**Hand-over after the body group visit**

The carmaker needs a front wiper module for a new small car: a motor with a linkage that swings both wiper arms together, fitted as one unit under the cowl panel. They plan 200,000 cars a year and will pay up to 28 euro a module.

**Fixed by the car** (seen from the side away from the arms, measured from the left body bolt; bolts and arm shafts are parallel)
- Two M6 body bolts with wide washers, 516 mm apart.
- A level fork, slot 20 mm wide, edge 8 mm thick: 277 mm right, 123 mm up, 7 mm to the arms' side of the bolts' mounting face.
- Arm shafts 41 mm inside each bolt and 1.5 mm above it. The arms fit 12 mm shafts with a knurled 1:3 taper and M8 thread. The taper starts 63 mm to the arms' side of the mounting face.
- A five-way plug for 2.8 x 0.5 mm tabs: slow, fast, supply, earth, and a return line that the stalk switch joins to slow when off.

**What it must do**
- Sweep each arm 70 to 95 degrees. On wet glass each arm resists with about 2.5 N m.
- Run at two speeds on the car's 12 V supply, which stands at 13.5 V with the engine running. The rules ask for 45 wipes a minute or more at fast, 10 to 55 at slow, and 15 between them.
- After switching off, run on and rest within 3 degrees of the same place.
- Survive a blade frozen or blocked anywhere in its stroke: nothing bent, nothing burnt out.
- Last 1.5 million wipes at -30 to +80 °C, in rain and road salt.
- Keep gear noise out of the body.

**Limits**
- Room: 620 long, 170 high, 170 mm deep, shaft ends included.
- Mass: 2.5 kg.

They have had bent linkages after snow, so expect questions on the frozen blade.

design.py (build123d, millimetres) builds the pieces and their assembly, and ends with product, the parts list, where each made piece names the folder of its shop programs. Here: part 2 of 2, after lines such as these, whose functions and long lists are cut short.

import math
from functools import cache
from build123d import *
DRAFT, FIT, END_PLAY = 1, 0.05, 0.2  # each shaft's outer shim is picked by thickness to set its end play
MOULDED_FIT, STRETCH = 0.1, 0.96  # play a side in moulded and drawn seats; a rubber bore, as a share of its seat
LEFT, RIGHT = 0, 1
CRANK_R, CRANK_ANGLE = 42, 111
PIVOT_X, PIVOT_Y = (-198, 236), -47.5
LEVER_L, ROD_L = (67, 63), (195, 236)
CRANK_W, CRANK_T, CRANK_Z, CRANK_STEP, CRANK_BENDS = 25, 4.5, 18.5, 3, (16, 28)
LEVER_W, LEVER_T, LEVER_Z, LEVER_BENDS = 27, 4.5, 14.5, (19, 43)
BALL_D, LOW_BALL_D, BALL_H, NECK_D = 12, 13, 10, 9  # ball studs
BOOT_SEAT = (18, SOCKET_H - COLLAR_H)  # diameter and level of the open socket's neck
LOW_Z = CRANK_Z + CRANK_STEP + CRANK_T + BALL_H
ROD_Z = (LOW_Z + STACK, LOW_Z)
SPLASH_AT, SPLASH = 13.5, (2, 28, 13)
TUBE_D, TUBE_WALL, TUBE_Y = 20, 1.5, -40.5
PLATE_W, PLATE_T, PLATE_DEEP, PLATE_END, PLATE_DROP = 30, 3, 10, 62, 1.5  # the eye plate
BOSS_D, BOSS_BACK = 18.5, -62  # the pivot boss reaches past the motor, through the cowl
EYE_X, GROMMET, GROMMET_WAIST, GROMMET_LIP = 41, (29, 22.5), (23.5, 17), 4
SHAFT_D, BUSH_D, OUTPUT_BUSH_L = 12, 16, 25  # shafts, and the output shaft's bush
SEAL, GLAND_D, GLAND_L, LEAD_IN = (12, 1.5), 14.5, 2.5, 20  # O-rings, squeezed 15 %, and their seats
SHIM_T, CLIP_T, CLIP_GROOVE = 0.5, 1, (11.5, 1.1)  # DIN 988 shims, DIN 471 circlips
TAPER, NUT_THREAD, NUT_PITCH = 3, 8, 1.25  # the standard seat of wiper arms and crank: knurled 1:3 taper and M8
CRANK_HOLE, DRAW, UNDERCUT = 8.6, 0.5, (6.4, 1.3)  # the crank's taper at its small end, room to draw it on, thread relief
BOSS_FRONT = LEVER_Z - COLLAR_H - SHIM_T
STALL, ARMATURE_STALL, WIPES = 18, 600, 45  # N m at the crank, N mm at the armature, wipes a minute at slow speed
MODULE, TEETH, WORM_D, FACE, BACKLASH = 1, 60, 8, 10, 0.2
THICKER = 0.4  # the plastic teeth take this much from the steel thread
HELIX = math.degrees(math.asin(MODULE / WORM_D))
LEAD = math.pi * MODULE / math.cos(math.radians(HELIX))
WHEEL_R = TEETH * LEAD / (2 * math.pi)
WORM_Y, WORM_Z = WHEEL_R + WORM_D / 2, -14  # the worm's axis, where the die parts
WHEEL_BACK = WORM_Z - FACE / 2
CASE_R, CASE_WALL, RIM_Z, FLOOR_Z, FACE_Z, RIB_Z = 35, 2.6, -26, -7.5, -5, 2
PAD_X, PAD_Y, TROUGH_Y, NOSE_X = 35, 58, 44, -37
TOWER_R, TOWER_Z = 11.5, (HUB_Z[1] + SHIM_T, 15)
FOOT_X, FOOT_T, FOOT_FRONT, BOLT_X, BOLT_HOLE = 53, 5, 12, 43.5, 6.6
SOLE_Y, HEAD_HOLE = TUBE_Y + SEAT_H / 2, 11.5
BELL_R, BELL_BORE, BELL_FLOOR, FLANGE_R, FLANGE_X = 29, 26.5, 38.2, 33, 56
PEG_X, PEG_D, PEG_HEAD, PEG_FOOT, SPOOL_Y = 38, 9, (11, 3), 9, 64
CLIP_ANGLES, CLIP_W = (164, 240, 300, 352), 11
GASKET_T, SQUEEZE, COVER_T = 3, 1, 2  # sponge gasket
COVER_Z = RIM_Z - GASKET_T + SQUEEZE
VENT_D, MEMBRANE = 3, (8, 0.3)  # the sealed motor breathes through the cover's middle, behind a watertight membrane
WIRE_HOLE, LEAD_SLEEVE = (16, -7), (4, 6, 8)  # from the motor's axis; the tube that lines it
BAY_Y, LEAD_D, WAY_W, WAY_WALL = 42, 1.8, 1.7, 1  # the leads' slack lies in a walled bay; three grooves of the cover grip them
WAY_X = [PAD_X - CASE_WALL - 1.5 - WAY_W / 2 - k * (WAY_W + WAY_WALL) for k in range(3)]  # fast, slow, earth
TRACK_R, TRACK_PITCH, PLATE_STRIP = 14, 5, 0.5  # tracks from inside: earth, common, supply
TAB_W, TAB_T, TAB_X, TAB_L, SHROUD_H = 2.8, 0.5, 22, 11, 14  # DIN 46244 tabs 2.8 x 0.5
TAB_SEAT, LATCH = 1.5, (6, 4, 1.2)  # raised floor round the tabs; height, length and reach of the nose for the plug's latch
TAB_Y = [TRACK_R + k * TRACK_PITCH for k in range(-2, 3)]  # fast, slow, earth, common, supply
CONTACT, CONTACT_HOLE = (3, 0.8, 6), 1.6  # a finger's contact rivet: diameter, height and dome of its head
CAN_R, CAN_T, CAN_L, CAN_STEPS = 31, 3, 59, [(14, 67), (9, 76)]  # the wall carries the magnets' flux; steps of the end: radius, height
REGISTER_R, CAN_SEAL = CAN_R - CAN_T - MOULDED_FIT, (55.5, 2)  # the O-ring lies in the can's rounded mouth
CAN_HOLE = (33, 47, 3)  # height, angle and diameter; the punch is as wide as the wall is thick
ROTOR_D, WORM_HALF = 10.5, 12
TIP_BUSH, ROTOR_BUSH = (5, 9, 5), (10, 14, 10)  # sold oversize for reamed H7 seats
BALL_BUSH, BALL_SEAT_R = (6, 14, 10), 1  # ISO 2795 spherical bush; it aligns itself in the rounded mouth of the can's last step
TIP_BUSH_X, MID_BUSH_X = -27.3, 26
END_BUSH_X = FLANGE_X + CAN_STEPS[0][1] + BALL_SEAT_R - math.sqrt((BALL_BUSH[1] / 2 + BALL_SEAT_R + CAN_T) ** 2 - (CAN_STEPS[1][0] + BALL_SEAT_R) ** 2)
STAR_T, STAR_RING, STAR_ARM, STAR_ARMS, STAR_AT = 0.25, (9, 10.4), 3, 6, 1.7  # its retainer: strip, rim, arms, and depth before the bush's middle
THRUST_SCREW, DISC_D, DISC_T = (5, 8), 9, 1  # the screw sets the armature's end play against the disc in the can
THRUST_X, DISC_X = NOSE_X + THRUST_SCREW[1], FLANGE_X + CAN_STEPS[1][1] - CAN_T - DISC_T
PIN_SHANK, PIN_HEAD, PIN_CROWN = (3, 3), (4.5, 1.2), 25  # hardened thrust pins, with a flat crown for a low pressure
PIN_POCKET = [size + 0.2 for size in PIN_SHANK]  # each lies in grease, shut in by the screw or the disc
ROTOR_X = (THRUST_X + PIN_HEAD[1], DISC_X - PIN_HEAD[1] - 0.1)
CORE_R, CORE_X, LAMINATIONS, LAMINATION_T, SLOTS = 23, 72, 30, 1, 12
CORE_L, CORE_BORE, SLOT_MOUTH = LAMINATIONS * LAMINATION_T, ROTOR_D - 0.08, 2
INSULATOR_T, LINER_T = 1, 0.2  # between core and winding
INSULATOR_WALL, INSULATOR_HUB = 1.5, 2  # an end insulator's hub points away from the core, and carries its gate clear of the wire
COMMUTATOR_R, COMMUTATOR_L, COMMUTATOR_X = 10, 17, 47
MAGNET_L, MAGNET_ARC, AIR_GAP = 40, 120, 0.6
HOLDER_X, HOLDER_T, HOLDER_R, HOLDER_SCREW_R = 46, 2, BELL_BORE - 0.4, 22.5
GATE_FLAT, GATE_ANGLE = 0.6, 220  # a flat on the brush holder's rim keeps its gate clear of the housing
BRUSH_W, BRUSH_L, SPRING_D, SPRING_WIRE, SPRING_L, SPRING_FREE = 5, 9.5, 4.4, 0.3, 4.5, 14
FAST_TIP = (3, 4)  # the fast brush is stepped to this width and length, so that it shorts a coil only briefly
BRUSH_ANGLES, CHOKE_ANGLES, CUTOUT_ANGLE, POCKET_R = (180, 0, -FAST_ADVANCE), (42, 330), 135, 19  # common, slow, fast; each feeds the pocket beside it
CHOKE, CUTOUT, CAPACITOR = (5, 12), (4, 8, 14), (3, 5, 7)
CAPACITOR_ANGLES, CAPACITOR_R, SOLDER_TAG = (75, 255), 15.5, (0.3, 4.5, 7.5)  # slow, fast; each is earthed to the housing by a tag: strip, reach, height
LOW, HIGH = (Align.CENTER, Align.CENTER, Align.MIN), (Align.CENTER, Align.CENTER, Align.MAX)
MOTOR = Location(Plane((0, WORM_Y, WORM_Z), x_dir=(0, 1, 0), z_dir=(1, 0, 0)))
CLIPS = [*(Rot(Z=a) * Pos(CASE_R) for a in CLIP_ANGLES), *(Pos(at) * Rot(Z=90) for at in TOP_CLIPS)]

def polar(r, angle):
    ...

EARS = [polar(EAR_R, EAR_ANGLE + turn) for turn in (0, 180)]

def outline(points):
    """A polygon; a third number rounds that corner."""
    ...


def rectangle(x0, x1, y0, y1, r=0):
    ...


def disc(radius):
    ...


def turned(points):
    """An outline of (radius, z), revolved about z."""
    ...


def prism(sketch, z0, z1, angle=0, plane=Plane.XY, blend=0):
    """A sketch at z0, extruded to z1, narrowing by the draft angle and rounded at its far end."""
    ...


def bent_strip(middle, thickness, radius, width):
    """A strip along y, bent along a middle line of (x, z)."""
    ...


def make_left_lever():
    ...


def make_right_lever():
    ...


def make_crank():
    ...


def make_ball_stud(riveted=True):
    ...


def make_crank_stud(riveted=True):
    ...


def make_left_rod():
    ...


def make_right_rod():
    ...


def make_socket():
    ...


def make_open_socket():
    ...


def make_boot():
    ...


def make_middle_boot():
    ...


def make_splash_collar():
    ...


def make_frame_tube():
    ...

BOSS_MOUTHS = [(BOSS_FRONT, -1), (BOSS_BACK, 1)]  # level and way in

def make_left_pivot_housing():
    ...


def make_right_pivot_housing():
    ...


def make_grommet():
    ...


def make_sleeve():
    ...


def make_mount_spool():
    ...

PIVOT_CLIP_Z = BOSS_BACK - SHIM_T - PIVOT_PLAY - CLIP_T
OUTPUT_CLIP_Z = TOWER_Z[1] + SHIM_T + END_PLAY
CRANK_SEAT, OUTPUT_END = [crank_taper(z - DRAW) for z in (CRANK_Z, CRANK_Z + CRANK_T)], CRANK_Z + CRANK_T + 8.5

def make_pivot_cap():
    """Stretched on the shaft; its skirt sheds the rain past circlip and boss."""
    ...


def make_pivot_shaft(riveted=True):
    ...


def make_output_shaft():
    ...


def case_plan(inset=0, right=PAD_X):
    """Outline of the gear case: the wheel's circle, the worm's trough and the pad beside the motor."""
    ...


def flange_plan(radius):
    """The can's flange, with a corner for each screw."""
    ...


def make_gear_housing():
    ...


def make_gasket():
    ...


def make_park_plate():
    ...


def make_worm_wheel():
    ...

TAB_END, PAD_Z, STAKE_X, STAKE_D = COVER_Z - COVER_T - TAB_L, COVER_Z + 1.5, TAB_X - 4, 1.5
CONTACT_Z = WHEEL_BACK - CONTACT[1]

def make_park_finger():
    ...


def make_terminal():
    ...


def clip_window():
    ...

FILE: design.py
def make_gear_cover(staked=True):
    back = COVER_Z - COVER_T
    with BuildPart() as clip:
        add(prism(rectangle(0.2, 2.1, -CLIP_W / 2, CLIP_W / 2), back, WORM_Z + 3, 0.6))
        add(prism(rectangle(-2, 1, 0.2 - CLIP_W / 2, CLIP_W / 2 - 0.2), back, COVER_Z))
    with BuildPart() as cover:  # apart from its clips
        add(prism(case_plan(), back, COVER_Z))
        add(prism(case_plan(CASE_WALL + 0.2), COVER_Z, RIM_Z + 1.5))  # locating lip
        add(prism(case_plan(CASE_WALL + 1.5), COVER_Z, RIM_Z + 1.5), mode=Mode.SUBTRACT)
        with BuildSketch(Plane.XY.offset(COVER_Z)):  # the wall of the leads' bay, and their grooves from there to the tabs
            add(rectangle(0, WAY_X[-1] - WAY_W / 2, BAY_Y, BAY_Y + 1.3) & case_plan(CASE_WALL + 0.8))
            for x, y in zip(WAY_X, TAB_Y):
                add(rectangle(x - WAY_W / 2 - WAY_WALL, x - WAY_W / 2, y + 3.5, BAY_Y + 1.3))
        extrude(amount=3)
        with Locations(*CLIPS):
            add(clip.part)
            add(clip_window(), mode=Mode.SUBTRACT)
        y0, y1 = TAB_Y[0] - 4, TAB_Y[-1] + 4
        add(prism(rectangle(TAB_X - 6.6, TAB_X + 6.6, y0 - 1.6, y1 + 1.6, 3.6), back, back - SHROUD_H, 0.6))  # shroud of the five-way plug
        add(prism(rectangle(TAB_X - 5, TAB_X + 5, y0, y1, 2), back - SHROUD_H, back, 0.6), mode=Mode.SUBTRACT)
        add(prism(rectangle(TAB_X - 2, TAB_X + 2, y0, y1), back, back - TAB_SEAT))
        add(prism(rectangle(TAB_X - 5.5, TAB_X - 3, y0 + 5.7, y0 + 7.3), back, back - SHROUD_H, 0.6))  # key: the plug goes in one way only
        (high, long, reach), wall = LATCH, TAB_X + 6
        nose = outline([(wall, back - high), (wall + 0.6 + reach, back - high), (wall, back - high - long)])
        add(prism(nose, -TRACK_R - 1.5, -TRACK_R + 1.5, plane=Plane.XZ))
        with PolarLocations(0, 5, start_angle=90, angular_range=270, endpoint=False):
            add(prism(rectangle(3, CASE_R - 3, -0.6, 0.6), back, back - 2.5))
        add(turned([(3, back), (4.2, back), (4.2, back - 2.5), (3, back - 2.5)]))
        add(prism(disc(VENT_D / 2), back, COVER_Z), mode=Mode.SUBTRACT)
        add(prism(rectangle(STAKE_X - 3, STAKE_X + 2.2, y0 + 2, y1 - 2, 0.5), COVER_Z, PAD_Z))
        peg, top = STAKE_D / 2 - FIT, PAD_Z + TAB_T
        end = [(peg, top), (1.3, top), (1.3, top + 0.6), (0, top + 0.6)] if staked else [(peg, top + 2), (0, top + 2)]
        for y in TAB_Y:
            add(prism(rectangle(TAB_X - 0.5, TAB_X + 0.5, y - TAB_W / 2 - 0.1, y + TAB_W / 2 + 0.1), back - TAB_SEAT, COVER_Z), mode=Mode.SUBTRACT)
            add(Pos(STAKE_X, y) * turned([(0, PAD_Z), (peg, PAD_Z), *end]))
    return cover.part


# ---------------------------------------------------------------- motor
def can_skin(inset):
    """Profile of the can's outside, or with inset its inside, from the wall's foot to the axis."""
    (r1, z1), (r2, z2) = CAN_STEPS
    i = inset
    return [(CAN_R - i, CAN_T - i, 1.5 + i), (CAN_R - i, CAN_L - i, 6 - i), (r1 - i, CAN_L - i, 1.5 + i), (r1 - i, z1 - i, 3.5 - i),
            (r2 - i, z1 - i, BALL_SEAT_R + i), (r2 - i, z2 - i, 4.5 - i), (0, z2 - i)]


def can_body(inset, reach=50, below=0):
    return turned([(0, -below - 1), (reach, -below - 1), (reach, CAN_T - inset), *can_skin(inset)])


def make_motor_can():
    with BuildPart() as can:
        add(can_body(0))
        add(can_body(CAN_T), mode=Mode.SUBTRACT)
        add(prism(flange_plan(FLANGE_R + 0.5), 0, 100), mode=Mode.INTERSECT)
        with Locations(*EARS):
            Cylinder(4.5 / 2, 3 * CAN_T, mode=Mode.SUBTRACT)
        with Locations(Rot(Z=CAN_HOLE[1]) * Pos(CAN_R, 0, CAN_HOLE[0]) * Rot(Y=90)):
            Cylinder(CAN_HOLE[2] / 2, 3 * CAN_T, mode=Mode.SUBTRACT)  # the magnet's glue shows and seals here
    return can.part


WORM_TIP, WORM_ROOT = WORM_D / 2 + MODULE - FIT, WORM_D / 2 - 1.25 * MODULE
GAP_FLOOR = LEAD / 2 + BACKLASH / 2 + THICKER - 2.5 * MODULE * math.tan(math.radians(20))  # width of the worm's groove at its root
SEAT_X, RUNOUT, RELIEF_R = (COMMUTATOR_X - 2, CORE_X + CORE_L + 2), 5, WORM_ROOT - FIT
JOURNALS = [bush[0] - FIT for bush in (TIP_BUSH, ROTOR_BUSH, BALL_BUSH)]
SHOULDER_R = 0.5  # at the root of the journal in the can


def make_armature_shaft():
    (x0, x1), r, (tip, journal, end) = ROTOR_X, ROTOR_D / 2, (d / 2 for d in JOURNALS)
    deep, relief, hole = PIN_POCKET[1], RELIEF_R, PIN_POCKET[0] / 2
    with BuildPart() as groove:
        with BuildSketch(Plane.XZ):
            wide = GAP_FLOOR / 2 + 2.5 * math.tan(math.radians(20))
            Polygon((WORM_ROOT, -GAP_FLOOR / 2), (WORM_ROOT + 2.5, -wide), (WORM_ROOT + 2.5, wide), (WORM_ROOT, GAP_FLOOR / 2), align=None)
        sweep(path=Edge.make_helix(LEAD, LEAD, WORM_D / 2), is_frenet=True)
    with BuildPart() as shaft:
        add(turned([(0, x0 + deep), (hole, x0 + deep), (hole, x0), (tip - 0.3, x0), (tip, x0 + 0.3), (tip, -WORM_HALF),
                    (WORM_TIP, -WORM_HALF), (WORM_TIP, WORM_HALF), (relief, WORM_HALF), (relief, WORM_HALF + RUNOUT),
                    (journal, WORM_HALF + RUNOUT), (journal, SEAT_X[0]), (r, SEAT_X[0]), (r, SEAT_X[1] - 1), (r - 0.5, SEAT_X[1]),
                    (end, SEAT_X[1], SHOULDER_R), (end, x1 - 0.5), (end - 0.5, x1), (hole, x1), (hole, x1 - deep), (0, x1 - deep)]))
        for turn in range(-5, 4):
            add(Pos(0, 0, turn * LEAD) * groove.part, mode=Mode.SUBTRACT)
    return shaft.part


def slot(inset=0):
    """One winding slot, without its mouth."""
    half, tooth = math.radians(180 / SLOTS), 1.8 + inset
    side = [(x, x * math.tan(half) - tooth / math.cos(half)) for x in (10.5 + inset, 20.6 - inset)]
    return [(side[0][0], -side[0][1], 0.6 - inset), (side[1][0], -side[1][1], 0.8), (*side[1], 0.8), (*side[0], 0.6 - inset)]


def open_slot():
    with BuildSketch() as cut:
        add(outline(slot()))
        add(rectangle(CORE_R - 5, CORE_R + 0.3, -SLOT_MOUTH / 2, SLOT_MOUTH / 2))
    return cut.sketch


def slotted_disc(bore, thickness):
    with BuildPart() as sheet:
        with BuildSketch():
            Circle(CORE_R)
            Circle(bore / 2, mode=Mode.SUBTRACT)
            with PolarLocations(0, SLOTS):
                add(open_slot(), mode=Mode.SUBTRACT)
        extrude(amount=thickness)
    return sheet.part


def make_lamination():
    return slotted_disc(CORE_BORE, LAMINATION_T)


INSULATOR_BORE = ROTOR_D + 2 * MOULDED_FIT


def make_end_insulator():
    with BuildPart() as insulator:
        add(slotted_disc(INSULATOR_BORE, INSULATOR_T))
        with BuildSketch(Plane.XY.offset(INSULATOR_T)):
            Circle(INSULATOR_BORE / 2 + INSULATOR_WALL)
            Circle(INSULATOR_BORE / 2, mode=Mode.SUBTRACT)
        extrude(amount=INSULATOR_HUB)
    return insulator.part


SLOT_X, SLOT_L = CORE_X - INSULATOR_T, CORE_L + 2 * INSULATOR_T
END_TURNS = SLOT_X - COMMUTATOR_X - COMMUTATOR_L


def make_slot_liner():
    with BuildPart() as liner:
        with BuildSketch():
            add(outline(slot()))
            add(outline(slot(LINER_T)), mode=Mode.SUBTRACT)
            add(rectangle(CORE_R - 5, CORE_R, -SLOT_MOUTH / 2, SLOT_MOUTH / 2), mode=Mode.SUBTRACT)
        extrude(amount=SLOT_L)
    return liner.part


def make_winding():
    with BuildPart() as coils:  # twelve coils as one body
        with PolarLocations(0, SLOTS):
            add(prism(outline(slot(LINER_T)), 0, SLOT_L))
        for z, way in ((0, -1), (SLOT_L, 1)):
            add(turned([(7, z), (21, z), (21, z + way * END_TURNS, 6), (7, z + way * END_TURNS, 2)]))
    return coils.part


def make_commutator():
    r, length = COMMUTATOR_R, COMMUTATOR_L
    with BuildPart() as drum:
        add(turned([(CORE_BORE / 2, 0), (r - 0.5, 0), (r, 0.5), (r, length - 3), (r + 2, length - 3), (r + 2, length), (CORE_BORE / 2, length)]))
        with PolarLocations(r + 1, SLOTS):
            Box(4, 0.5, length, align=LOW, mode=Mode.SUBTRACT)
    return drum.part


def make_magnet():
    with BuildPart() as arc:
        with BuildSketch(Plane.XZ):
            add(rectangle(CORE_R + AIR_GAP, CAN_R - CAN_T - FIT, 0, MAGNET_L))
        revolve(axis=Axis.Z, revolution_arc=MAGNET_ARC)
    return arc.part


BOX_END, BOX_TOP, BOX_HALF = COMMUTATOR_R + BRUSH_L + SPRING_L, HOLDER_T + BRUSH_W + 0.2, BRUSH_W / 2 + 0.1


def box_lip(way):
    return rectangle(COMMUTATOR_R + 2.4, BOX_END - 2, way * 1.2, way * BOX_HALF)

def make_brush_holder():
    guide, wall, top, cup = BOX_HALF, 1.5, BOX_TOP, CHOKE[0] / 2 + FIT
    with BuildPart() as box:  # open at the top between two lips, which are formed through windows in the floor
        add(prism(rectangle(COMMUTATOR_R + 1.2, BOX_END + wall, -guide - wall, guide + wall), HOLDER_T, top + wall, DRAFT))
        add(prism(rectangle(0, BOX_END, -guide, guide), HOLDER_T, top + wall), mode=Mode.SUBTRACT)
        add(prism(rectangle(BOX_END, BOX_END + 1.2, -0.8, 0.8), top + wall, top + wall + 2))  # horn: the pigtail, hooked on it, parks the brush
    with BuildPart() as holder:
        add(turned([(COMMUTATOR_R + 1, 0), (HOLDER_R, 0), (HOLDER_R, HOLDER_T), (COMMUTATOR_R + 1, HOLDER_T)]))
        split(bisect_by=Plane.YZ.rotated((0, 0, GATE_ANGLE)).offset(HOLDER_R - GATE_FLAT), keep=Keep.BOTTOM)
        for angle in BRUSH_ANGLES:
            with Locations(Rot(Z=angle)):
                add(box.part)
                for way in (1, -1):
                    add(prism(box_lip(way), top, top + wall))
                    add(prism(box_lip(way), 0, HOLDER_T), mode=Mode.SUBTRACT)
        for angle in CHOKE_ANGLES:
            with Locations(polar(POCKET_R, angle)):
                add(turned([(cup, HOLDER_T), (cup + wall, HOLDER_T), (cup + wall - 0.1, HOLDER_T + 3), (cup + 0.05, HOLDER_T + 3)]))
        with BuildSketch(Plane.XY.offset(HOLDER_T)):
            for angle, r, (thick, wide, _) in ((CUTOUT_ANGLE, POCKET_R, CUTOUT), *((a, CAPACITOR_R, CAPACITOR) for a in CAPACITOR_ANGLES)):
                with Locations(Rot(Z=angle) * Pos(r)):
                    RectangleRounded(thick + 2 * wall, wide + 2 * wall, wall)
                    Rectangle(thick + 2 * FIT, wide + 2 * FIT, mode=Mode.SUBTRACT)
        extrude(amount=3)
        with Locations(*(polar(POCKET_R, a) for a in (*CHOKE_ANGLES, CUTOUT_ANGLE))):
            Cylinder(1.2, HOLDER_T, align=LOW, mode=Mode.SUBTRACT)  # for the leads
        with Locations((0, HOLDER_SCREW_R), (0, -HOLDER_SCREW_R)):
            Cylinder(1.7, HOLDER_T, align=LOW, mode=Mode.SUBTRACT)
    return holder.part


def make_thrust_disc():
    with BuildPart() as blank:
        Cylinder(DISC_D / 2, DISC_T, align=LOW)
    return blank.part


def make_thrust_pin():
    with BuildPart() as pin:
        Cylinder(PIN_HEAD[0] / 2, PIN_HEAD[1], align=LOW)
        Cylinder(PIN_SHANK[0] / 2, PIN_SHANK[1], align=HIGH)
        with Locations((0, 0, PIN_HEAD[1] - PIN_CROWN)):
            Sphere(PIN_CROWN, mode=Mode.INTERSECT)
    return pin.part


STAR_TIP = polar(BALL_BUSH[1] / 2, -32)  # where an arm bears on the bush, from the bush's middle
STAR_LINE = [(STAR_RING[0] + 0.5, STAR_T / 2), (STAR_RING[0] - 0.6, STAR_T / 2), (STAR_TIP[0] - 0.05, STAR_TIP[1] + STAR_AT)]


def star_rim():
    """The retainer's ring, with teeth that bite into the can."""
    with BuildSketch() as rim:
        Circle(STAR_RING[1])
        with PolarLocations(STAR_RING[1], STAR_ARMS, start_angle=180 / STAR_ARMS):
            Rectangle(2, STAR_ARM)
        Circle(CAN_STEPS[0][0] - CAN_T + FIT, mode=Mode.INTERSECT)
        Circle(STAR_RING[0], mode=Mode.SUBTRACT)
    return rim.sketch


def make_bush_retainer():
    with BuildPart() as star:
        add(prism(star_rim(), 0, STAR_T))
        with PolarLocations(0, STAR_ARMS):
            add(bent_strip(STAR_LINE, STAR_T, 4 * STAR_T, STAR_ARM))
    return star.part


# ---------------------------------------------------------------- bought parts, and the spring
def make_ring(bore, outer, length):
    return turned([(bore / 2, 0), (outer / 2, 0), (outer / 2, length), (bore / 2, length)])


def make_bush(bore, outer, length):
    with BuildPart() as bush:
        add(make_ring(bore, outer, length))
        chamfer(bush.edges().filter_by(GeomType.CIRCLE), 0.3)
    return bush.part


def make_spherical_bush():
    bore, ball, length = BALL_BUSH
    with BuildPart() as bush:
        Sphere(ball / 2)
        Cylinder(ball, length, mode=Mode.INTERSECT)
        Cylinder(bore / 2, length, mode=Mode.SUBTRACT)
    return bush.part


def make_block(x, y, z):
    with BuildPart() as block:
        Box(x, y, z, align=LOW)
    return block.part


def make_vent_membrane():
    with BuildPart() as patch:
        Cylinder(MEMBRANE[0] / 2, MEMBRANE[1], align=LOW)
    return patch.part


def make_choke():
    return turned([(0, 0), (CHOKE[0] / 2, 0), (CHOKE[0] / 2, CHOKE[1], 1), (0, CHOKE[1])])


def make_fast_brush():
    with BuildPart() as brush:
        Box(BRUSH_W, FAST_TIP[0], BRUSH_L, align=LOW)
        with Locations((0, 0, BRUSH_L)):
            Box(BRUSH_W, BRUSH_W, BRUSH_L - FAST_TIP[1], align=HIGH)
    return brush.part


def make_contact_rivet():
    """As set in its finger."""
    (head, height, dome), shank = CONTACT, CONTACT_HOLE / 2
    with BuildPart() as rivet:
        add(turned([(0, height), (head / 2, height), (head / 2, 0), (shank, 0), (shank, -TAB_T), (1.5 * shank, -TAB_T), (1.5 * shank, -2 * TAB_T), (0, -2 * TAB_T)]))
        with Locations((0, 0, height - dome)):
            Sphere(dome, mode=Mode.INTERSECT)
    return rivet.part


def make_solder_tag():
    thick, reach, height = SOLDER_TAG
    with BuildPart() as tag:
        Cylinder(5.5 / 2, thick, align=LOW)
        add(bent_strip([(0, thick / 2), (reach, thick / 2), (reach, height)], thick, thick, 3))
        Cylinder(3.2 / 2, thick, align=LOW, mode=Mode.SUBTRACT)
        with Locations(Pos(reach, 0, height - 1.5) * Rot(Y=90)):
            Cylinder(1.4 / 2, 2 * thick, mode=Mode.SUBTRACT)
    return tag.part


def make_o_ring(bore, cord):
    with BuildPart() as ring:
        Torus((bore + cord) / 2, cord / 2)
    return ring.part


def make_circlip(lug=3.3, gap=3.3):
    inner = CLIP_GROOVE[0] / 2
    with BuildPart() as ring:
        with BuildSketch():
            with Locations((0, 0.4)):
                Circle(inner + 1.4)
            add(rectangle(-5, 5, -inner - lug + 0.6, -3, 1))
            Circle(inner, mode=Mode.SUBTRACT)
            add(rectangle(-gap / 2, gap / 2, -2 * inner, 0), mode=Mode.SUBTRACT)
            with Locations((-3.3, -6.7), (3.3, -6.7)):
                Circle(0.85, mode=Mode.SUBTRACT)
        extrude(amount=CLIP_T)
    return ring.part


def make_nut(thread, flats, height):
    with BuildPart() as nut:
        with BuildSketch():
            RegularPolygon(flats / 2, 6, major_radius=False)
        extrude(amount=height)
        corner, edge = flats / math.sqrt(3) + 0.1, 0.12 * height
        add(turned([(thread / 2, 0), (flats / 2, 0), (corner, edge), (corner, height - edge), (flats / 2, height), (thread / 2, height)]), mode=Mode.INTERSECT)
    return nut.part


def make_screw(thread, length, head, height, key):
    with BuildPart() as screw:
        add(turned([(0, -length), (0.4 * thread, -length), (thread / 2, 0.1 * thread - length), (thread / 2, 0),
                    (head / 2, 0), (head / 2, height, 0.85 * height), (0, height)]))
        with BuildSketch(Plane.XY.offset(height)):
            RegularPolygon(key / 2, 6, major_radius=False)
        extrude(amount=-0.6 * height, mode=Mode.SUBTRACT)
    return screw.part


def make_set_screw(thread, length):
    with BuildPart() as screw:
        add(turned([(0, -length), (0.4 * thread, -length), (thread / 2, 0.1 * thread - length), (thread / 2, 0), (0, 0)]))
        with BuildSketch():
            RegularPolygon(thread / 4, 6, major_radius=False)
        extrude(amount=-0.5 * thread, mode=Mode.SUBTRACT)
    return screw.part


# ---------------------------------------------------------------- where things lie
STAND = Pos(0, 0, PLATE_W / 2 + PLATE_DROP - PIVOT_Y) * Rot(X=90)
PIN = polar(CRANK_R, CRANK_ANGLE)


def heading(start, end):
    return math.degrees(math.atan2(end[1] - start[1], end[0] - start[0]))


def lever_angle(side):
    """The lever's direction, from the triangle of pivot, crank pin and ball."""
    pivot = (PIVOT_X[side], PIVOT_Y)
    span = math.dist(pivot, PIN)
    corner = math.degrees(math.acos((span**2 + LEVER_L[side] ** 2 - ROD_L[side] ** 2) / (2 * span * LEVER_L[side])))
    return heading(pivot, PIN) + (corner if side == LEFT else -corner)


def spot(x, y, z, frame=STAND):
    return list((frame * Pos(x, y, z)).position)


if __name__ == "__main__":
    sides = (LEFT, RIGHT)
    motor, crank = STAND * MOTOR, STAND * Rot(Z=CRANK_ANGLE)
    rotor = motor * Rot(Z=180 + TEETH * (CRANK_ANGLE - 90))
    pivots = [STAND * Pos(x, PIVOT_Y) for x in PIVOT_X]
    levers = [pivots[s] * Rot(Z=lever_angle(s)) for s in sides]
    ends = [tuple(Vector(PIVOT_X[s], PIVOT_Y) + Vector(polar(LEVER_L[s], lever_angle(s))))[:2] for s in sides]
    left_rod = STAND * Pos(*ends[LEFT], ROD_Z[LEFT]) * Rot(Z=heading(ends[LEFT], PIN))
    right_rod = STAND * Pos(*PIN, ROD_Z[RIGHT]) * Rot(Z=heading(PIN, ends[RIGHT]))
    studs = [levers[s] * Pos(LEVER_L[s], 0, ROD_Z[s] - BALL_H) for s in sides]
    pin = crank * Pos(CRANK_R, 0, LOW_Z - BALL_H)
    eyes = [p * Pos(way * EYE_X, -PLATE_DROP, -PLATE_T - GROMMET_LIP) for p, way in zip(pivots, (-1, 1))]
    bolts = [STAND * Pos(x, SOLE_Y) * Rot(X=90) for x in (-BOLT_X, BOLT_X)]
    holder = motor * Pos(0, 0, HOLDER_X)
    boxes = [holder * Rot(Z=a) * Pos(COMMUTATOR_R, 0, HOLDER_T + BRUSH_W / 2) * Rot(Y=90) for a in BRUSH_ANGLES]
    pockets = [holder * Rot(Z=a) * Pos(POCKET_R, 0, HOLDER_T) for a in (*CHOKE_ANGLES, CUTOUT_ANGLE)]
    capacitors = [holder * Rot(Z=a) * Pos(CAPACITOR_R, 0, HOLDER_T) for a in CAPACITOR_ANGLES]
    tags = [holder * Rot(Z=a) * Pos(0, HOLDER_SCREW_R, HOLDER_T) for a in (0, 180)]
    far_eyes = [rod * Pos(ROD_L[s]) * Rot(Z=180) for s, rod in zip(sides, (left_rod, right_rod))]
    lamination, shim, seal, sunk = make_lamination(), make_ring(SHAFT_D + 0.06, 18, SHIM_T), make_o_ring(*SEAL), GLAND_L - 0.9

    assembly = Compound(children=[
        STAND * Pos(0, TUBE_Y) * make_frame_tube(),  # Frame tube
        pivots[LEFT] * make_left_pivot_housing(),  # Left pivot housing
        pivots[RIGHT] * make_right_pivot_housing(),  # Right pivot housing
        *[eye * make_grommet() for eye in eyes],  # Grommet
        *[eye * make_sleeve() for eye in eyes],  # Sleeve
        *[lever * make_pivot_shaft() for lever in levers],  # Pivot shaft
        levers[LEFT] * Pos(0, 0, LEVER_Z) * make_left_lever(),  # Left lever
        levers[RIGHT] * Pos(0, 0, LEVER_Z) * make_right_lever(),  # Right lever
        *[place * make_ball_stud() for place in studs],  # Ball stud
        *[p * Pos(0, 0, z) * shim for p in pivots for z in (BOSS_FRONT, BOSS_BACK - SHIM_T)],  # Shim
        *[STAND * Pos(0, 0, z) * shim for z in (TOWER_Z[0] - SHIM_T, TOWER_Z[1])],  # Shim
        *[p * Pos(0, 0, mouth + way * sunk) * seal for p in pivots for mouth, way in BOSS_MOUTHS],  # O-ring
        STAND * Pos(0, 0, TOWER_Z[1] - sunk) * seal,  # O-ring
        *[lever * Pos(0, 0, PIVOT_CLIP_Z) * make_circlip() for lever in levers],  # Circlip
        crank * Pos(0, 0, OUTPUT_CLIP_Z) * make_circlip(),  # Circlip
        *[lever * Pos(0, 0, PIVOT_CLIP_Z) * make_pivot_cap() for lever in levers],  # Pivot cap
        crank * Pos(0, 0, CRANK_Z) * make_crank(),  # Crank
        STAND * Pos(0, 0, CRANK_Z + CRANK_T) * Rot(Z=30) * make_nut(NUT_THREAD, 13, 6.8),  # Crank nut
        pin * make_crank_stud(),  # Crank stud
        left_rod * make_left_rod(),  # Left rod
        right_rod * make_right_rod(),  # Right rod
        *[place * make_socket() for place in (left_rod, *far_eyes)],  # Socket
        right_rod * make_open_socket(),  # Open socket
        *[place * make_boot() for place in (*studs, pin)],  # Boot
        right_rod * Pos(0, 0, BOOT_SEAT[1]) * make_middle_boot(),  # Middle boot
        right_rod * Location(Plane.YZ.offset(SPLASH_AT)) * make_splash_collar(),  # Splash collar
        STAND * make_gear_housing(),  # Gear housing
        *[b * Pos(0, 0, TUBE_WALL) * make_screw(6, 14, 10.5, 3.3, 4) for b in bolts],  # Motor screw
        *[b * Pos(0, 0, -FOOT_T) * Rot(0, 180, 90) * make_nut(6, 10, 5.2) for b in bolts],  # Motor nut
        STAND * Pos(PEG_X, SPOOL_Y, WORM_Z) * Rot(X=-90) * make_mount_spool(),  # Mount spool
        STAND * Pos(0, 0, TOWER_Z[0]) * make_bush(SHAFT_D, BUSH_D, OUTPUT_BUSH_L),  # Output bush
        crank * make_output_shaft(),  # Output shaft
        crank * Pos(0, 0, WHEEL_BACK) * make_worm_wheel(),  # Worm wheel
        crank * Pos(0, 0, WHEEL_BACK) * make_park_plate(),  # Park plate
        STAND * Pos(0, 0, COVER_Z) * make_gasket(),  # Gasket
        STAND * make_gear_cover(),  # Gear cover
        STAND * Pos(0, 0, COVER_Z) * make_vent_membrane(),  # Vent membrane
        *[STAND * Pos(0, y) * make_terminal() for y in TAB_Y[:2]],  # Terminal
        *[STAND * Pos(0, y) * make_park_finger() for y in TAB_Y[2:]],  # Park finger
        *[STAND * Pos(0, y, CONTACT_Z) * make_contact_rivet() for y in TAB_Y[2:]],  # Contact rivet
        motor * Pos(*WIRE_HOLE, BELL_FLOOR + 1 - LEAD_SLEEVE[2]) * make_ring(*LEAD_SLEEVE),  # Lead sleeve
        motor * Pos(0, 0, FLANGE_X + 0.8) * make_o_ring(*CAN_SEAL),  # Can seal
        motor * Pos(0, 0, FLANGE_X) * make_motor_can(),  # Motor can
        *[motor * Pos(*ear, FLANGE_X + CAN_T) * make_screw(4, 10, 7.6, 2.2, 2.5) for ear in EARS],  # Can screw
        *[motor * Pos(0, 0, CORE_X + (CORE_L - MAGNET_L) / 2) * Rot(Z=a - MAGNET_ARC / 2) * make_magnet() for a in (90, 270)],  # Magnet
        motor * Pos(0, 0, DISC_X) * make_thrust_disc(),  # Thrust disc
        motor * Pos(0, 0, NOSE_X) * Rot(X=180) * make_set_screw(*THRUST_SCREW),  # Thrust screw
        motor * Pos(0, 0, TIP_BUSH_X) * make_bush(*TIP_BUSH),  # Worm bush
        motor * Pos(0, 0, MID_BUSH_X) * make_bush(*ROTOR_BUSH),  # Armature bush
        motor * Pos(0, 0, END_BUSH_X) * make_spherical_bush(),  # Spherical bush
        motor * Pos(0, 0, END_BUSH_X - STAR_AT) * make_bush_retainer(),  # Bush retainer
        rotor * make_armature_shaft(),  # Armature shaft
        *[rotor * Pos(0, 0, x) * Rot(X=turn) * make_thrust_pin() for x, turn in zip(ROTOR_X, (180, 0))],  # Thrust pin
        *[rotor * Pos(0, 0, CORE_X + k * LAMINATION_T) * lamination for k in range(LAMINATIONS)],  # Lamination
        *[rotor * Pos(0, 0, x) * Rot(X=turn) * make_end_insulator() for x, turn in ((CORE_X, 180), (CORE_X + CORE_L, 0))],  # End insulator
        *[rotor * Pos(0, 0, SLOT_X) * Rot(Z=360 * k / SLOTS) * make_slot_liner() for k in range(SLOTS)],  # Slot liner
        rotor * Pos(0, 0, SLOT_X) * make_winding(),  # Winding
        rotor * Pos(0, 0, COMMUTATOR_X) * make_commutator(),  # Commutator
        holder * make_brush_holder(),  # Brush holder
        *[tag * make_solder_tag() for tag in tags],  # Solder tag
        *[tag * Pos(0, 0, SOLDER_TAG[0]) * make_screw(3, 8, 5.7, 1.65, 2) for tag in tags],  # Holder screw
        *[box * make_block(BRUSH_W, BRUSH_W, BRUSH_L) for box in boxes[:2]],  # Brush
        boxes[2] * make_fast_brush(),  # Fast brush
        *[box * Pos(0, 0, BRUSH_L) * make_ring(SPRING_D - 2 * SPRING_WIRE, SPRING_D, SPRING_L) for box in boxes],  # Brush spring
        *[pocket * make_choke() for pocket in pockets[:2]],  # Choke
        *[place * make_block(*CAPACITOR) for place in capacitors],  # Capacitor
        pockets[2] * make_block(*CUTOUT),  # Thermal cut-out
    ])

    def made(name, material, finish, **more):
        return name, {"folder": name.lower().replace(" ", "_"), "material": material, "finish": finish, **more}

    def bought(name, sold_as, material, finish, grams, **more):
        return name, {"bought": sold_as, "material": material, "finish": finish, "grams": grams, **more}

    def thread(male, d, pitch, start, end):
        return {"male": male, "d": d, "pitch": pitch, "from": start, "to": end}

    def hinge(name, on, moves, at, axis):
        return {"name": name, "type": "hinge", "on": on, "moves": moves, "at": at, "axis": axis}

    def copies(name, count, first=1):
        return [f"{name}-{k}" for k in range(first, first + count)]

    def put(names, way=None, travel=40, **more):
        return {"put": names.split(", "), **({"from": way, "travel": travel} if way else {}), **more}

    def along(frame, *way):
        return list(Vector(spot(*way, frame)) - frame.position)

    def lead(d, finish, *points):
        """A wire through (frame, point, direction)s."""
        return {"d": d, "finish": finish, "through": [["frame", spot(*p, frame), along(frame, *way)] for frame, p, way in points]}

    FRONT, BACK, UP, DOWN, PLUS, MINUS = [0, -1, 0], [0, 1, 0], [0, 0, 1], [0, 0, -1], [1, 0, 0], [-1, 0, 0]
    ZINC, BRONZE = "zinc steel", ("sintered bronze SINT-A50, oil-soaked", "bronze")
    stack, contacts = copies("Lamination", LAMINATIONS), copies("Terminal", 2) + copies("Park finger", 3)
    insulators, liners, rivets = copies("End insulator", 2), copies("Slot liner", SLOTS), copies("Contact rivet", 3)
    names, hands = ("Left", "Right"), ("left", "right")
    pigtails = [lead(1.2, "copper", (boxes[b], (-BRUSH_W / 2, 0, BRUSH_L - 2), (-1, 0, 0)), (pockets[p], (0, way * half, 10), (0, -way, 0)))
                for b, p, way, half in ((1, 0, -1, CHOKE[0] / 2), (2, 1, -1, CHOKE[0] / 2), (0, 2, 1, CUTOUT[1] / 2))]
    inward, outward, strands = (0, 0, -1), (0, 0, 1), [motor * Pos(WIRE_HOLE) * Pos(polar(1.05, angle)) for angle in (30, 270, 150)]
    bedded, eye = COVER_Z + LEAD_D / 2, (SOLDER_TAG[1], 0, SOLDER_TAG[2])
    round_shaft = (holder * Rot(Z=70), (13, 0, -4), (0, -1, 0))

    leads = [lead(LEAD_D, "black plastic", (pockets[p], (0, 0, 0), inward), *by, (strands[p], (0, 0, BELL_FLOOR + 1), inward),  # insulated, 0.75 mm2
                  (strands[p], (0, 0, BELL_FLOOR + 1 - LEAD_SLEEVE[2]), inward), (STAND, (WAY_X[t] - 8, BAY_Y + 8, bedded + 3), (0, -0.3, -1)),
                  (STAND, (WAY_X[t], BAY_Y + 2, bedded), (0, -1, 0)), (STAND, (WAY_X[t], TAB_Y[t] + 3, bedded), (0, -1, 0)),
                  (STAND, (TAB_X - 0.5, TAB_Y[t], PAD_Z + TAB_T / 2), (-1, 0, 0)))
             for p, t, *by in ((0, 1), (1, 0), (2, 2, round_shaft))]  # slow, fast, earth
    shunts = [wire for k in (0, 1) for wire in (  # from each supply brush's choke through a capacitor to the housing
        lead(0.6, "tin", (pockets[k], (0, 0, CHOKE[1]), outward), (capacitors[k], (0, 1.25, CAPACITOR[2]), inward)),
        lead(0.6, "tin", (capacitors[k], (0, -1.25, CAPACITOR[2]), outward), (tags[k], eye, inward)))]
    strap = lead(1.2, "copper", (pockets[2], (0, -CUTOUT[1] / 2, 10), (0, -1, 0)), (tags[0], eye, inward))  # earths the housing and the can

    product = {
        "name": "Windscreen wiper module",
        "yearly": 200000,
        "pieces": dict([
            made("Frame tube", "structural steel S355", ZINC, set=True),
            made("Left pivot housing", "PA6-GF30", "#2a2c2f plastic"),
            made("Right pivot housing", "PA6-GF30", "#2a2c2f plastic"),
            made("Grommet", "rubber EPDM", "black rubber"),
            made("Sleeve", "mild steel S235", "blackened steel"),
            made("Mount spool", "rubber EPDM", "dark grey rubber"),
            made("Pivot shaft", "bolt steel 23MnB4", ZINC, set=True),
            made("Pivot cap", "rubber EPDM", "black rubber"),
            made("Left lever", "structural steel S355", ZINC),
            made("Right lever", "structural steel S355", ZINC),
            made("Crank", "structural steel S355", ZINC),
            made("Ball stud", "case-hardening steel 16MnCr5", ZINC, set=True),
            made("Crank stud", "case-hardening steel 16MnCr5", ZINC, set=True),
            made("Left rod", "galvanised steel DX51D", ZINC),
            made("Right rod", "galvanised steel DX51D", ZINC),
            made("Socket", "acetal (POM)", "#eadfd2 plastic"),
            made("Open socket", "acetal (POM)", "#eadfd2 plastic"),
            made("Boot", "rubber CR", "black rubber"),
            made("Middle boot", "rubber CR", "black rubber"),
            made("Splash collar", "rubber EPDM", "dark grey rubber"),
            made("Gear housing", "aluminium A380", "cast aluminium"),
            made("Output shaft", "bolt steel 23MnB4", ZINC, threads=[thread(True, NUT_THREAD, NUT_PITCH, [0, 0, CRANK_SEAT[1][1] + UNDERCUT[1]], [0, 0, OUTPUT_END])]),
            made("Worm wheel", "PA6-GF30", "#eee9d8 plastic"),
            made("Park plate", "brass C260", "brass"),
            made("Gasket", "foam", "black rubber"),
            made("Gear cover", "PBT-GF30", "black plastic", set=True),
            made("Terminal", "brass C260", "tin"),
            made("Park finger", "phosphor bronze", "tin", flexible=True),
            made("Motor can", "steel DC01", "#2c2e31 paint"),
            made("Thrust disc", "spring steel", "steel"),
            made("Thrust pin", "bearing steel 100Cr6", "steel"),
            made("Bush retainer", "spring steel", "steel", flexible=True),
            made("Armature shaft", "steel C45", "steel"),
            made("Lamination", "steel DC01", "steel"),
            made("End insulator", "PA6", "#eee9d8 plastic"),
            made("Brush holder", "PBT-GF30 V0", "black plastic"),
            made("Brush spring", "stainless steel 304", "stainless steel"),
            bought("Output bush", "sintered bronze bush 12 x 16 x 25", *BRONZE, 14.5),
            bought("Armature bush", "sintered bronze bush 10 x 14 x 10", *BRONZE, 5),
            bought("Spherical bush", "spherical sintered bronze bush 6 x 14 x 10, ISO 2795", *BRONZE, 6.5),
            bought("Worm bush", "sintered bronze bush 5 x 9 x 5", *BRONZE, 1.5),
            bought("Shim", "shim ring 12 x 18 x 0.5, stainless, DIN 988", "stainless steel 304", "stainless steel", 0.6),
            bought("Circlip", "shaft circlip DIN 471 12 x 1, groove 11.5 x 1.1, stainless", "stainless spring steel 301", "stainless steel", 0.5),
            bought("Magnet", "ferrite arc magnet R28 x R23.6 x 40, Y28H-2, HcJ 380 kA/m", "ferrite", "dark grey", 46),
            bought("Slot liner", "polyester slot liner tape 0.2, cut 32 long", "PET", "white plastic", 0.3, flexible=True),
            # only the wire is bought: the maker winds it in place, trickles resin into it, skims the commutator and balances the armature
            bought("Winding", "enamelled copper wire 0.6, 12 coils of 17 turns, 12 V", "copper", "copper", 81),
            bought("Commutator", "commutator 20 x 17 for a 10.5 mm shaft, 12 hooked bars", "copper", "copper", 20),
            bought("Brush", "carbon brush 5 x 5 x 9.5 with pigtail, 12 V", "carbon graphite", "black", 0.9),
            bought("Fast brush", "carbon brush 5 x 5 x 9.5, stepped to 3, with pigtail, 12 V", "carbon graphite", "black", 0.8),
            bought("Contact rivet", "silver contact rivet 3 x 0.8, shank 1.5 x 1.5, 5 A", "copper", "silver", 0.07, set=True),
            bought("Capacitor", "ceramic suppression capacitor 0.47 uF 100 V", "ceramic", "blue plastic", 0.3),
            bought("Solder tag", "solder tag M3, tail bent up 90 deg", "brass, tinned", "tinned", 0.1),
            bought("Choke", "rod-core suppression choke 5 uH 6 A", "copper", "copper", 1.5),
            bought("Thermal cut-out", "bimetal thermal cut-out 12 V, carries 6 A, opens within 15 s at 11 A, or at 130 C, self-resetting", "steel", "nickel", 1.5),
            bought("Lead sleeve", "silicone tube 4 x 6, cut 8 long", "silicone", "white rubber", 0.2),
            bought("Vent membrane", "self-adhesive ePTFE vent membrane 8 x 0.3, oil-repellent", "PTFE", "white plastic", 0.02),
            ("Can seal", {"bought": "ORING 55.5x2", "material": "rubber NBR"}),
            ("Thrust screw", {"bought": "ISO4026 M5x8"}),
            ("O-ring", {"bought": "ORING 12x1.5", "material": "rubber NBR"}),
            ("Crank nut", {"bought": "ISO4032 M8"}),
            ("Motor nut", {"bought": "ISO4032 M6"}),
            ("Motor screw", {"bought": "ISO7380 M6x14", "finish": ZINC}),
            ("Can screw", {"bought": "ISO7380 M4x10", "finish": ZINC}),
            ("Holder screw", {"bought": "ISO7380 M3x8"}),
        ]),
        "bodies": {
            "frame": ["Frame tube-1"],  # with the brushes, which slide in their boxes as they wear
            "armature": ["Armature shaft-1", *stack, *insulators, *liners, "Winding-1", "Commutator-1", *copies("Thrust pin", 2)],
            "crank": ["Output shaft-1", "Worm wheel-1", "Park plate-1", "Circlip-3", "Crank-1", "Crank nut-1", "Crank stud-1", "Boot-3"],
            "left rod": ["Left rod-1", "Socket-1", "Socket-2"],
            "right rod": ["Right rod-1", "Socket-3", "Open socket-1", "Splash collar-1", "Middle boot-1"],
            **{f"{hands[s]} lever": [f"{n}-{s + 1}" for n in ("Pivot shaft", "Ball stud", "Boot", "Circlip", "Pivot cap")] + [f"{names[s]} lever-1"] for s in sides},
        },
        "joins": [
            *(join for s in sides for join in (
                [f"{names[s]} pivot housing-1", "Frame tube-1", "crimp"],
                [f"Grommet-{s + 1}", f"{names[s]} pivot housing-1", "snap"],
                [f"Sleeve-{s + 1}", f"Grommet-{s + 1}", "press"],
                [f"Pivot shaft-{s + 1}", f"{names[s]} lever-1", "stake"],
                [f"Ball stud-{s + 1}", f"{names[s]} lever-1", "stake"],
                [f"Socket-{s + 1}", "Left rod-1", "overmould"],
                [f"Circlip-{s + 1}", f"Pivot shaft-{s + 1}", "snap"],
                [f"Pivot cap-{s + 1}", f"Pivot shaft-{s + 1}", "press"],
                [f"Boot-{s + 1}", f"Ball stud-{s + 1}", "press"])),
            ["Crank stud-1", "Crank-1", "stake"], ["Boot-3", "Crank stud-1", "press"], ["Circlip-3", "Output shaft-1", "snap"],
            ["Socket-3", "Right rod-1", "overmould"], ["Open socket-1", "Right rod-1", "overmould"],
            ["Middle boot-1", "Open socket-1", "press"], ["Splash collar-1", "Right rod-1", "press"],
            ["Mount spool-1", "Gear housing-1", "snap"], ["Gear cover-1", "Gear housing-1", "snap"],
            *([name, "Gear housing-1", "press"] for name in ("Output bush-1", "Worm bush-1", "Armature bush-1", "Lead sleeve-1")),
            ["Bush retainer-1", "Motor can-1", "press"], ["Bush retainer-1", "Spherical bush-1", "clamp"],
            *([name, "Motor can-1", "glue"] for name in ("Thrust disc-1", *copies("Magnet", 2))),
            ["Worm wheel-1", "Output shaft-1", "overmould"], ["Worm wheel-1", "Park plate-1", "overmould"],
            *(["Gear cover-1", name, how] for name in contacts for how in ("glue", "stake")),  # epoxy in each slot holds and seals the tab
            ["Vent membrane-1", "Gear cover-1", "glue"],  # by its own adhesive ring
            *([name, "Armature shaft-1", "press"] for name in (*stack, "Commutator-1")),  # on a knurl
            *([name, finger, "stake"] for name, finger in zip(rivets, contacts[2:])),
            *([name, "Winding-1", "glue"] for name in (*insulators, *liners)),  # by the winding's resin
            ["Winding-1", "End insulator-1", "tie"], ["Winding-1", "Commutator-1", "weld"],
            *([name, "Brush holder-1", "glue"] for name in (*copies("Choke", 2), *copies("Capacitor", 2), "Thermal cut-out-1")),
            # thread-locking adhesive on every thread
            ["Crank nut-1", "Output shaft-1", "glue"], *([f"Motor screw-{k}", f"Motor nut-{k}", "glue"] for k in (1, 2)),
            *([name, "Gear housing-1", "glue"] for name in ("Thrust screw-1", *copies("Can screw", 2), *copies("Holder screw", 2))),
        ],
        "joints": [
            hinge("motor", "frame", "armature", spot(0, WORM_Y, WORM_Z), PLUS),
            hinge("crank", "frame", "crank", spot(0, 0, 0), FRONT),
            # the rods sit on balls at the crank too, and their boots keep them from rolling
            *(hinge(f"{hands[s]} rod", "crank", f"{hands[s]} rod", spot(*PIN, ROD_Z[s]), FRONT) for s in sides),
            *(hinge(f"{hands[s]} pivot", "frame", f"{hands[s]} lever", spot(PIVOT_X[s], PIVOT_Y, 0), FRONT) for s in sides),
        ],
        "loops": [{"between": [f"{hands[s]} rod", f"{hands[s]} lever"], "type": "ball", "at": spot(*ends[s], ROD_Z[s]), "axis": FRONT} for s in sides],
        "couples": [{"follows": "crank", "drive": "motor", "ratio": 1 / TEETH, "between": ["Worm wheel-1", "Armature shaft-1"]}],
        "cables": [*pigtails, *leads, *shunts, strap],  # soldered at their ends
        "order": [  # the wheel and the sockets are moulded in place, not pushed on
            put("Frame tube-1"),
            *(step for s, way in zip(sides, (MINUS, PLUS)) for step in (
                {"group": f"{names[s]} pivot", "steps": [
                    put(f"{names[s]} pivot housing-1"), put(f"Grommet-{s + 1}", FRONT), put(f"Sleeve-{s + 1}", BACK)]},
                put(f"@{names[s]} pivot", way, 50))),
            *(step for s in sides for step in (
                {"group": f"{names[s]} lever", "steps": [put(f"{names[s]} lever-1"), put(f"Ball stud-{s + 1}", FRONT), put(f"Pivot shaft-{s + 1}", BACK)]},
                put(f"O-ring-{2 * s + 1}", FRONT), put(f"Shim-{2 * s + 1}", FRONT), put(f"@{names[s]} lever", FRONT, 120),
                put(f"O-ring-{2 * s + 2}", BACK), put(f"Shim-{2 * s + 2}", BACK), put(f"Circlip-{s + 1}", BACK), put(f"Pivot cap-{s + 1}", BACK))),
            {"group": "armature", "steps": [
                put("Armature shaft-1"), *(put(name, PLUS, 70) for name in stack), put(insulators[0], MINUS, 110), put(insulators[1], PLUS),
                put(", ".join(liners), PLUS, 70), put("Commutator-1", MINUS, 110),
                put("Winding-1", in_place="wound"), put("Thrust pin-1", MINUS), put("Thrust pin-2", PLUS)]},
            {"group": "can", "steps": [
                put("Motor can-1"), *(put(name, MINUS, 90) for name in ("Thrust disc-1", "Spherical bush-1", "Bush retainer-1", "Magnet-1, Magnet-2"))]},
            {"group": "brush card", "steps": [
                put("Brush holder-1"), put("Choke-1, Choke-2, Capacitor-1, Capacitor-2, Thermal cut-out-1", PLUS),
                *(put(name, path=[along(boxes[k], 0, 0, -out), [30, 0, 0]])
                  for k, brush in enumerate(("Brush-1", "Brush-2", "Fast brush-1")) for name, out in ((f"Brush spring-{k + 1}", 17), (brush, 10)))]},
            {"group": "wheel", "steps": [put("Output shaft-1, Park plate-1"), put("Worm wheel-1", FRONT, 60)]},
            *({"group": finger, "steps": [put(finger), put(rivet, FRONT)]} for finger, rivet in zip(contacts[2:], rivets)),
            {"group": "cover", "steps": [
                put("Gear cover-1"), put("Vent membrane-1", FRONT), put("Terminal-1, Terminal-2", FRONT), *(put(f"@{finger}", FRONT) for finger in contacts[2:])]},
            {"group": "motor", "steps": [
                put("Gear housing-1"), put("Output bush-1", BACK), put("Lead sleeve-1", PLUS), put("Worm bush-1", PLUS, 110),
                put("Armature bush-1", PLUS, 50), put("@brush card", PLUS), put("Solder tag-1, Solder tag-2", PLUS), put("Holder screw-1, Holder screw-2", PLUS),
                put("@armature", PLUS, 110),  # the brushes are parked; a hook, passed between core and housing, then lifts each pigtail off its horn
                put("Can seal-1", PLUS, 90), put("@can", PLUS, 90), put("Can screw-1, Can screw-2", PLUS, 90), put("Thrust screw-1", MINUS),
                put("Shim-5", BACK), put("@wheel", BACK, 70, lead=2 * math.pi * WHEEL_R / math.tan(math.radians(HELIX)), at=spot(0, 0, 0)),
                put("O-ring-5", FRONT), put("Shim-6", FRONT), put("Circlip-3", FRONT), put("Gasket-1", BACK), put("@cover", BACK),
                put("Motor nut-1, Motor nut-2", FRONT), put("Mount spool-1", UP)]},
            put("@motor", UP, 60), put("Motor screw-1, Motor screw-2", DOWN),
            {"group": "crank", "steps": [put("Crank-1"), put("Crank stud-1", FRONT)]},
            put("@crank", FRONT), put("Crank nut-1", FRONT), put("Boot-1, Boot-2, Boot-3", FRONT),
            {"group": "right rod", "steps": [put("Right rod-1"), put("Socket-3, Open socket-1", FRONT), put("Splash collar-1", along(right_rod, -1, 0, 0))]},
            {"group": "left rod", "steps": [put("Left rod-1"), put("Socket-1, Socket-2", FRONT)]},
            put("@right rod", FRONT), put("Middle boot-1", FRONT), put("@left rod", FRONT),
        ],
        "show": [{"move": {"motor": 4 * 360 * TEETH}, "seconds": round(4 * 60 / WIPES, 1), "steady": True}],
        "stands": False,
        "mounted": ["Sleeve-1", "Sleeve-2", "Mount spool-1"],
        "part_of": "car",
        "spec": {
            "volts": 12, "watts": 45, "size": [560, 150, 150],
            "work": [{"drive": "motor", "by": "motor", "out": "crank", "travel": 360 / TEETH, "newtons": 1000 * STALL, "rated": ARMATURE_STALL}],
            "loads": [{"joint": "crank", "newton_metres": STALL},  # and one blade frozen, with the crank 45 degrees from its dead centre
                      *({"on": f"Ball stud-{s + 1}", "newtons": 600, "way": PLUS, "at": spot(*ends[s], ROD_Z[s])} for s in sides)],
            "mates": [[name, "M8"] for name in copies("Pivot shaft", 2)],
        },
    }
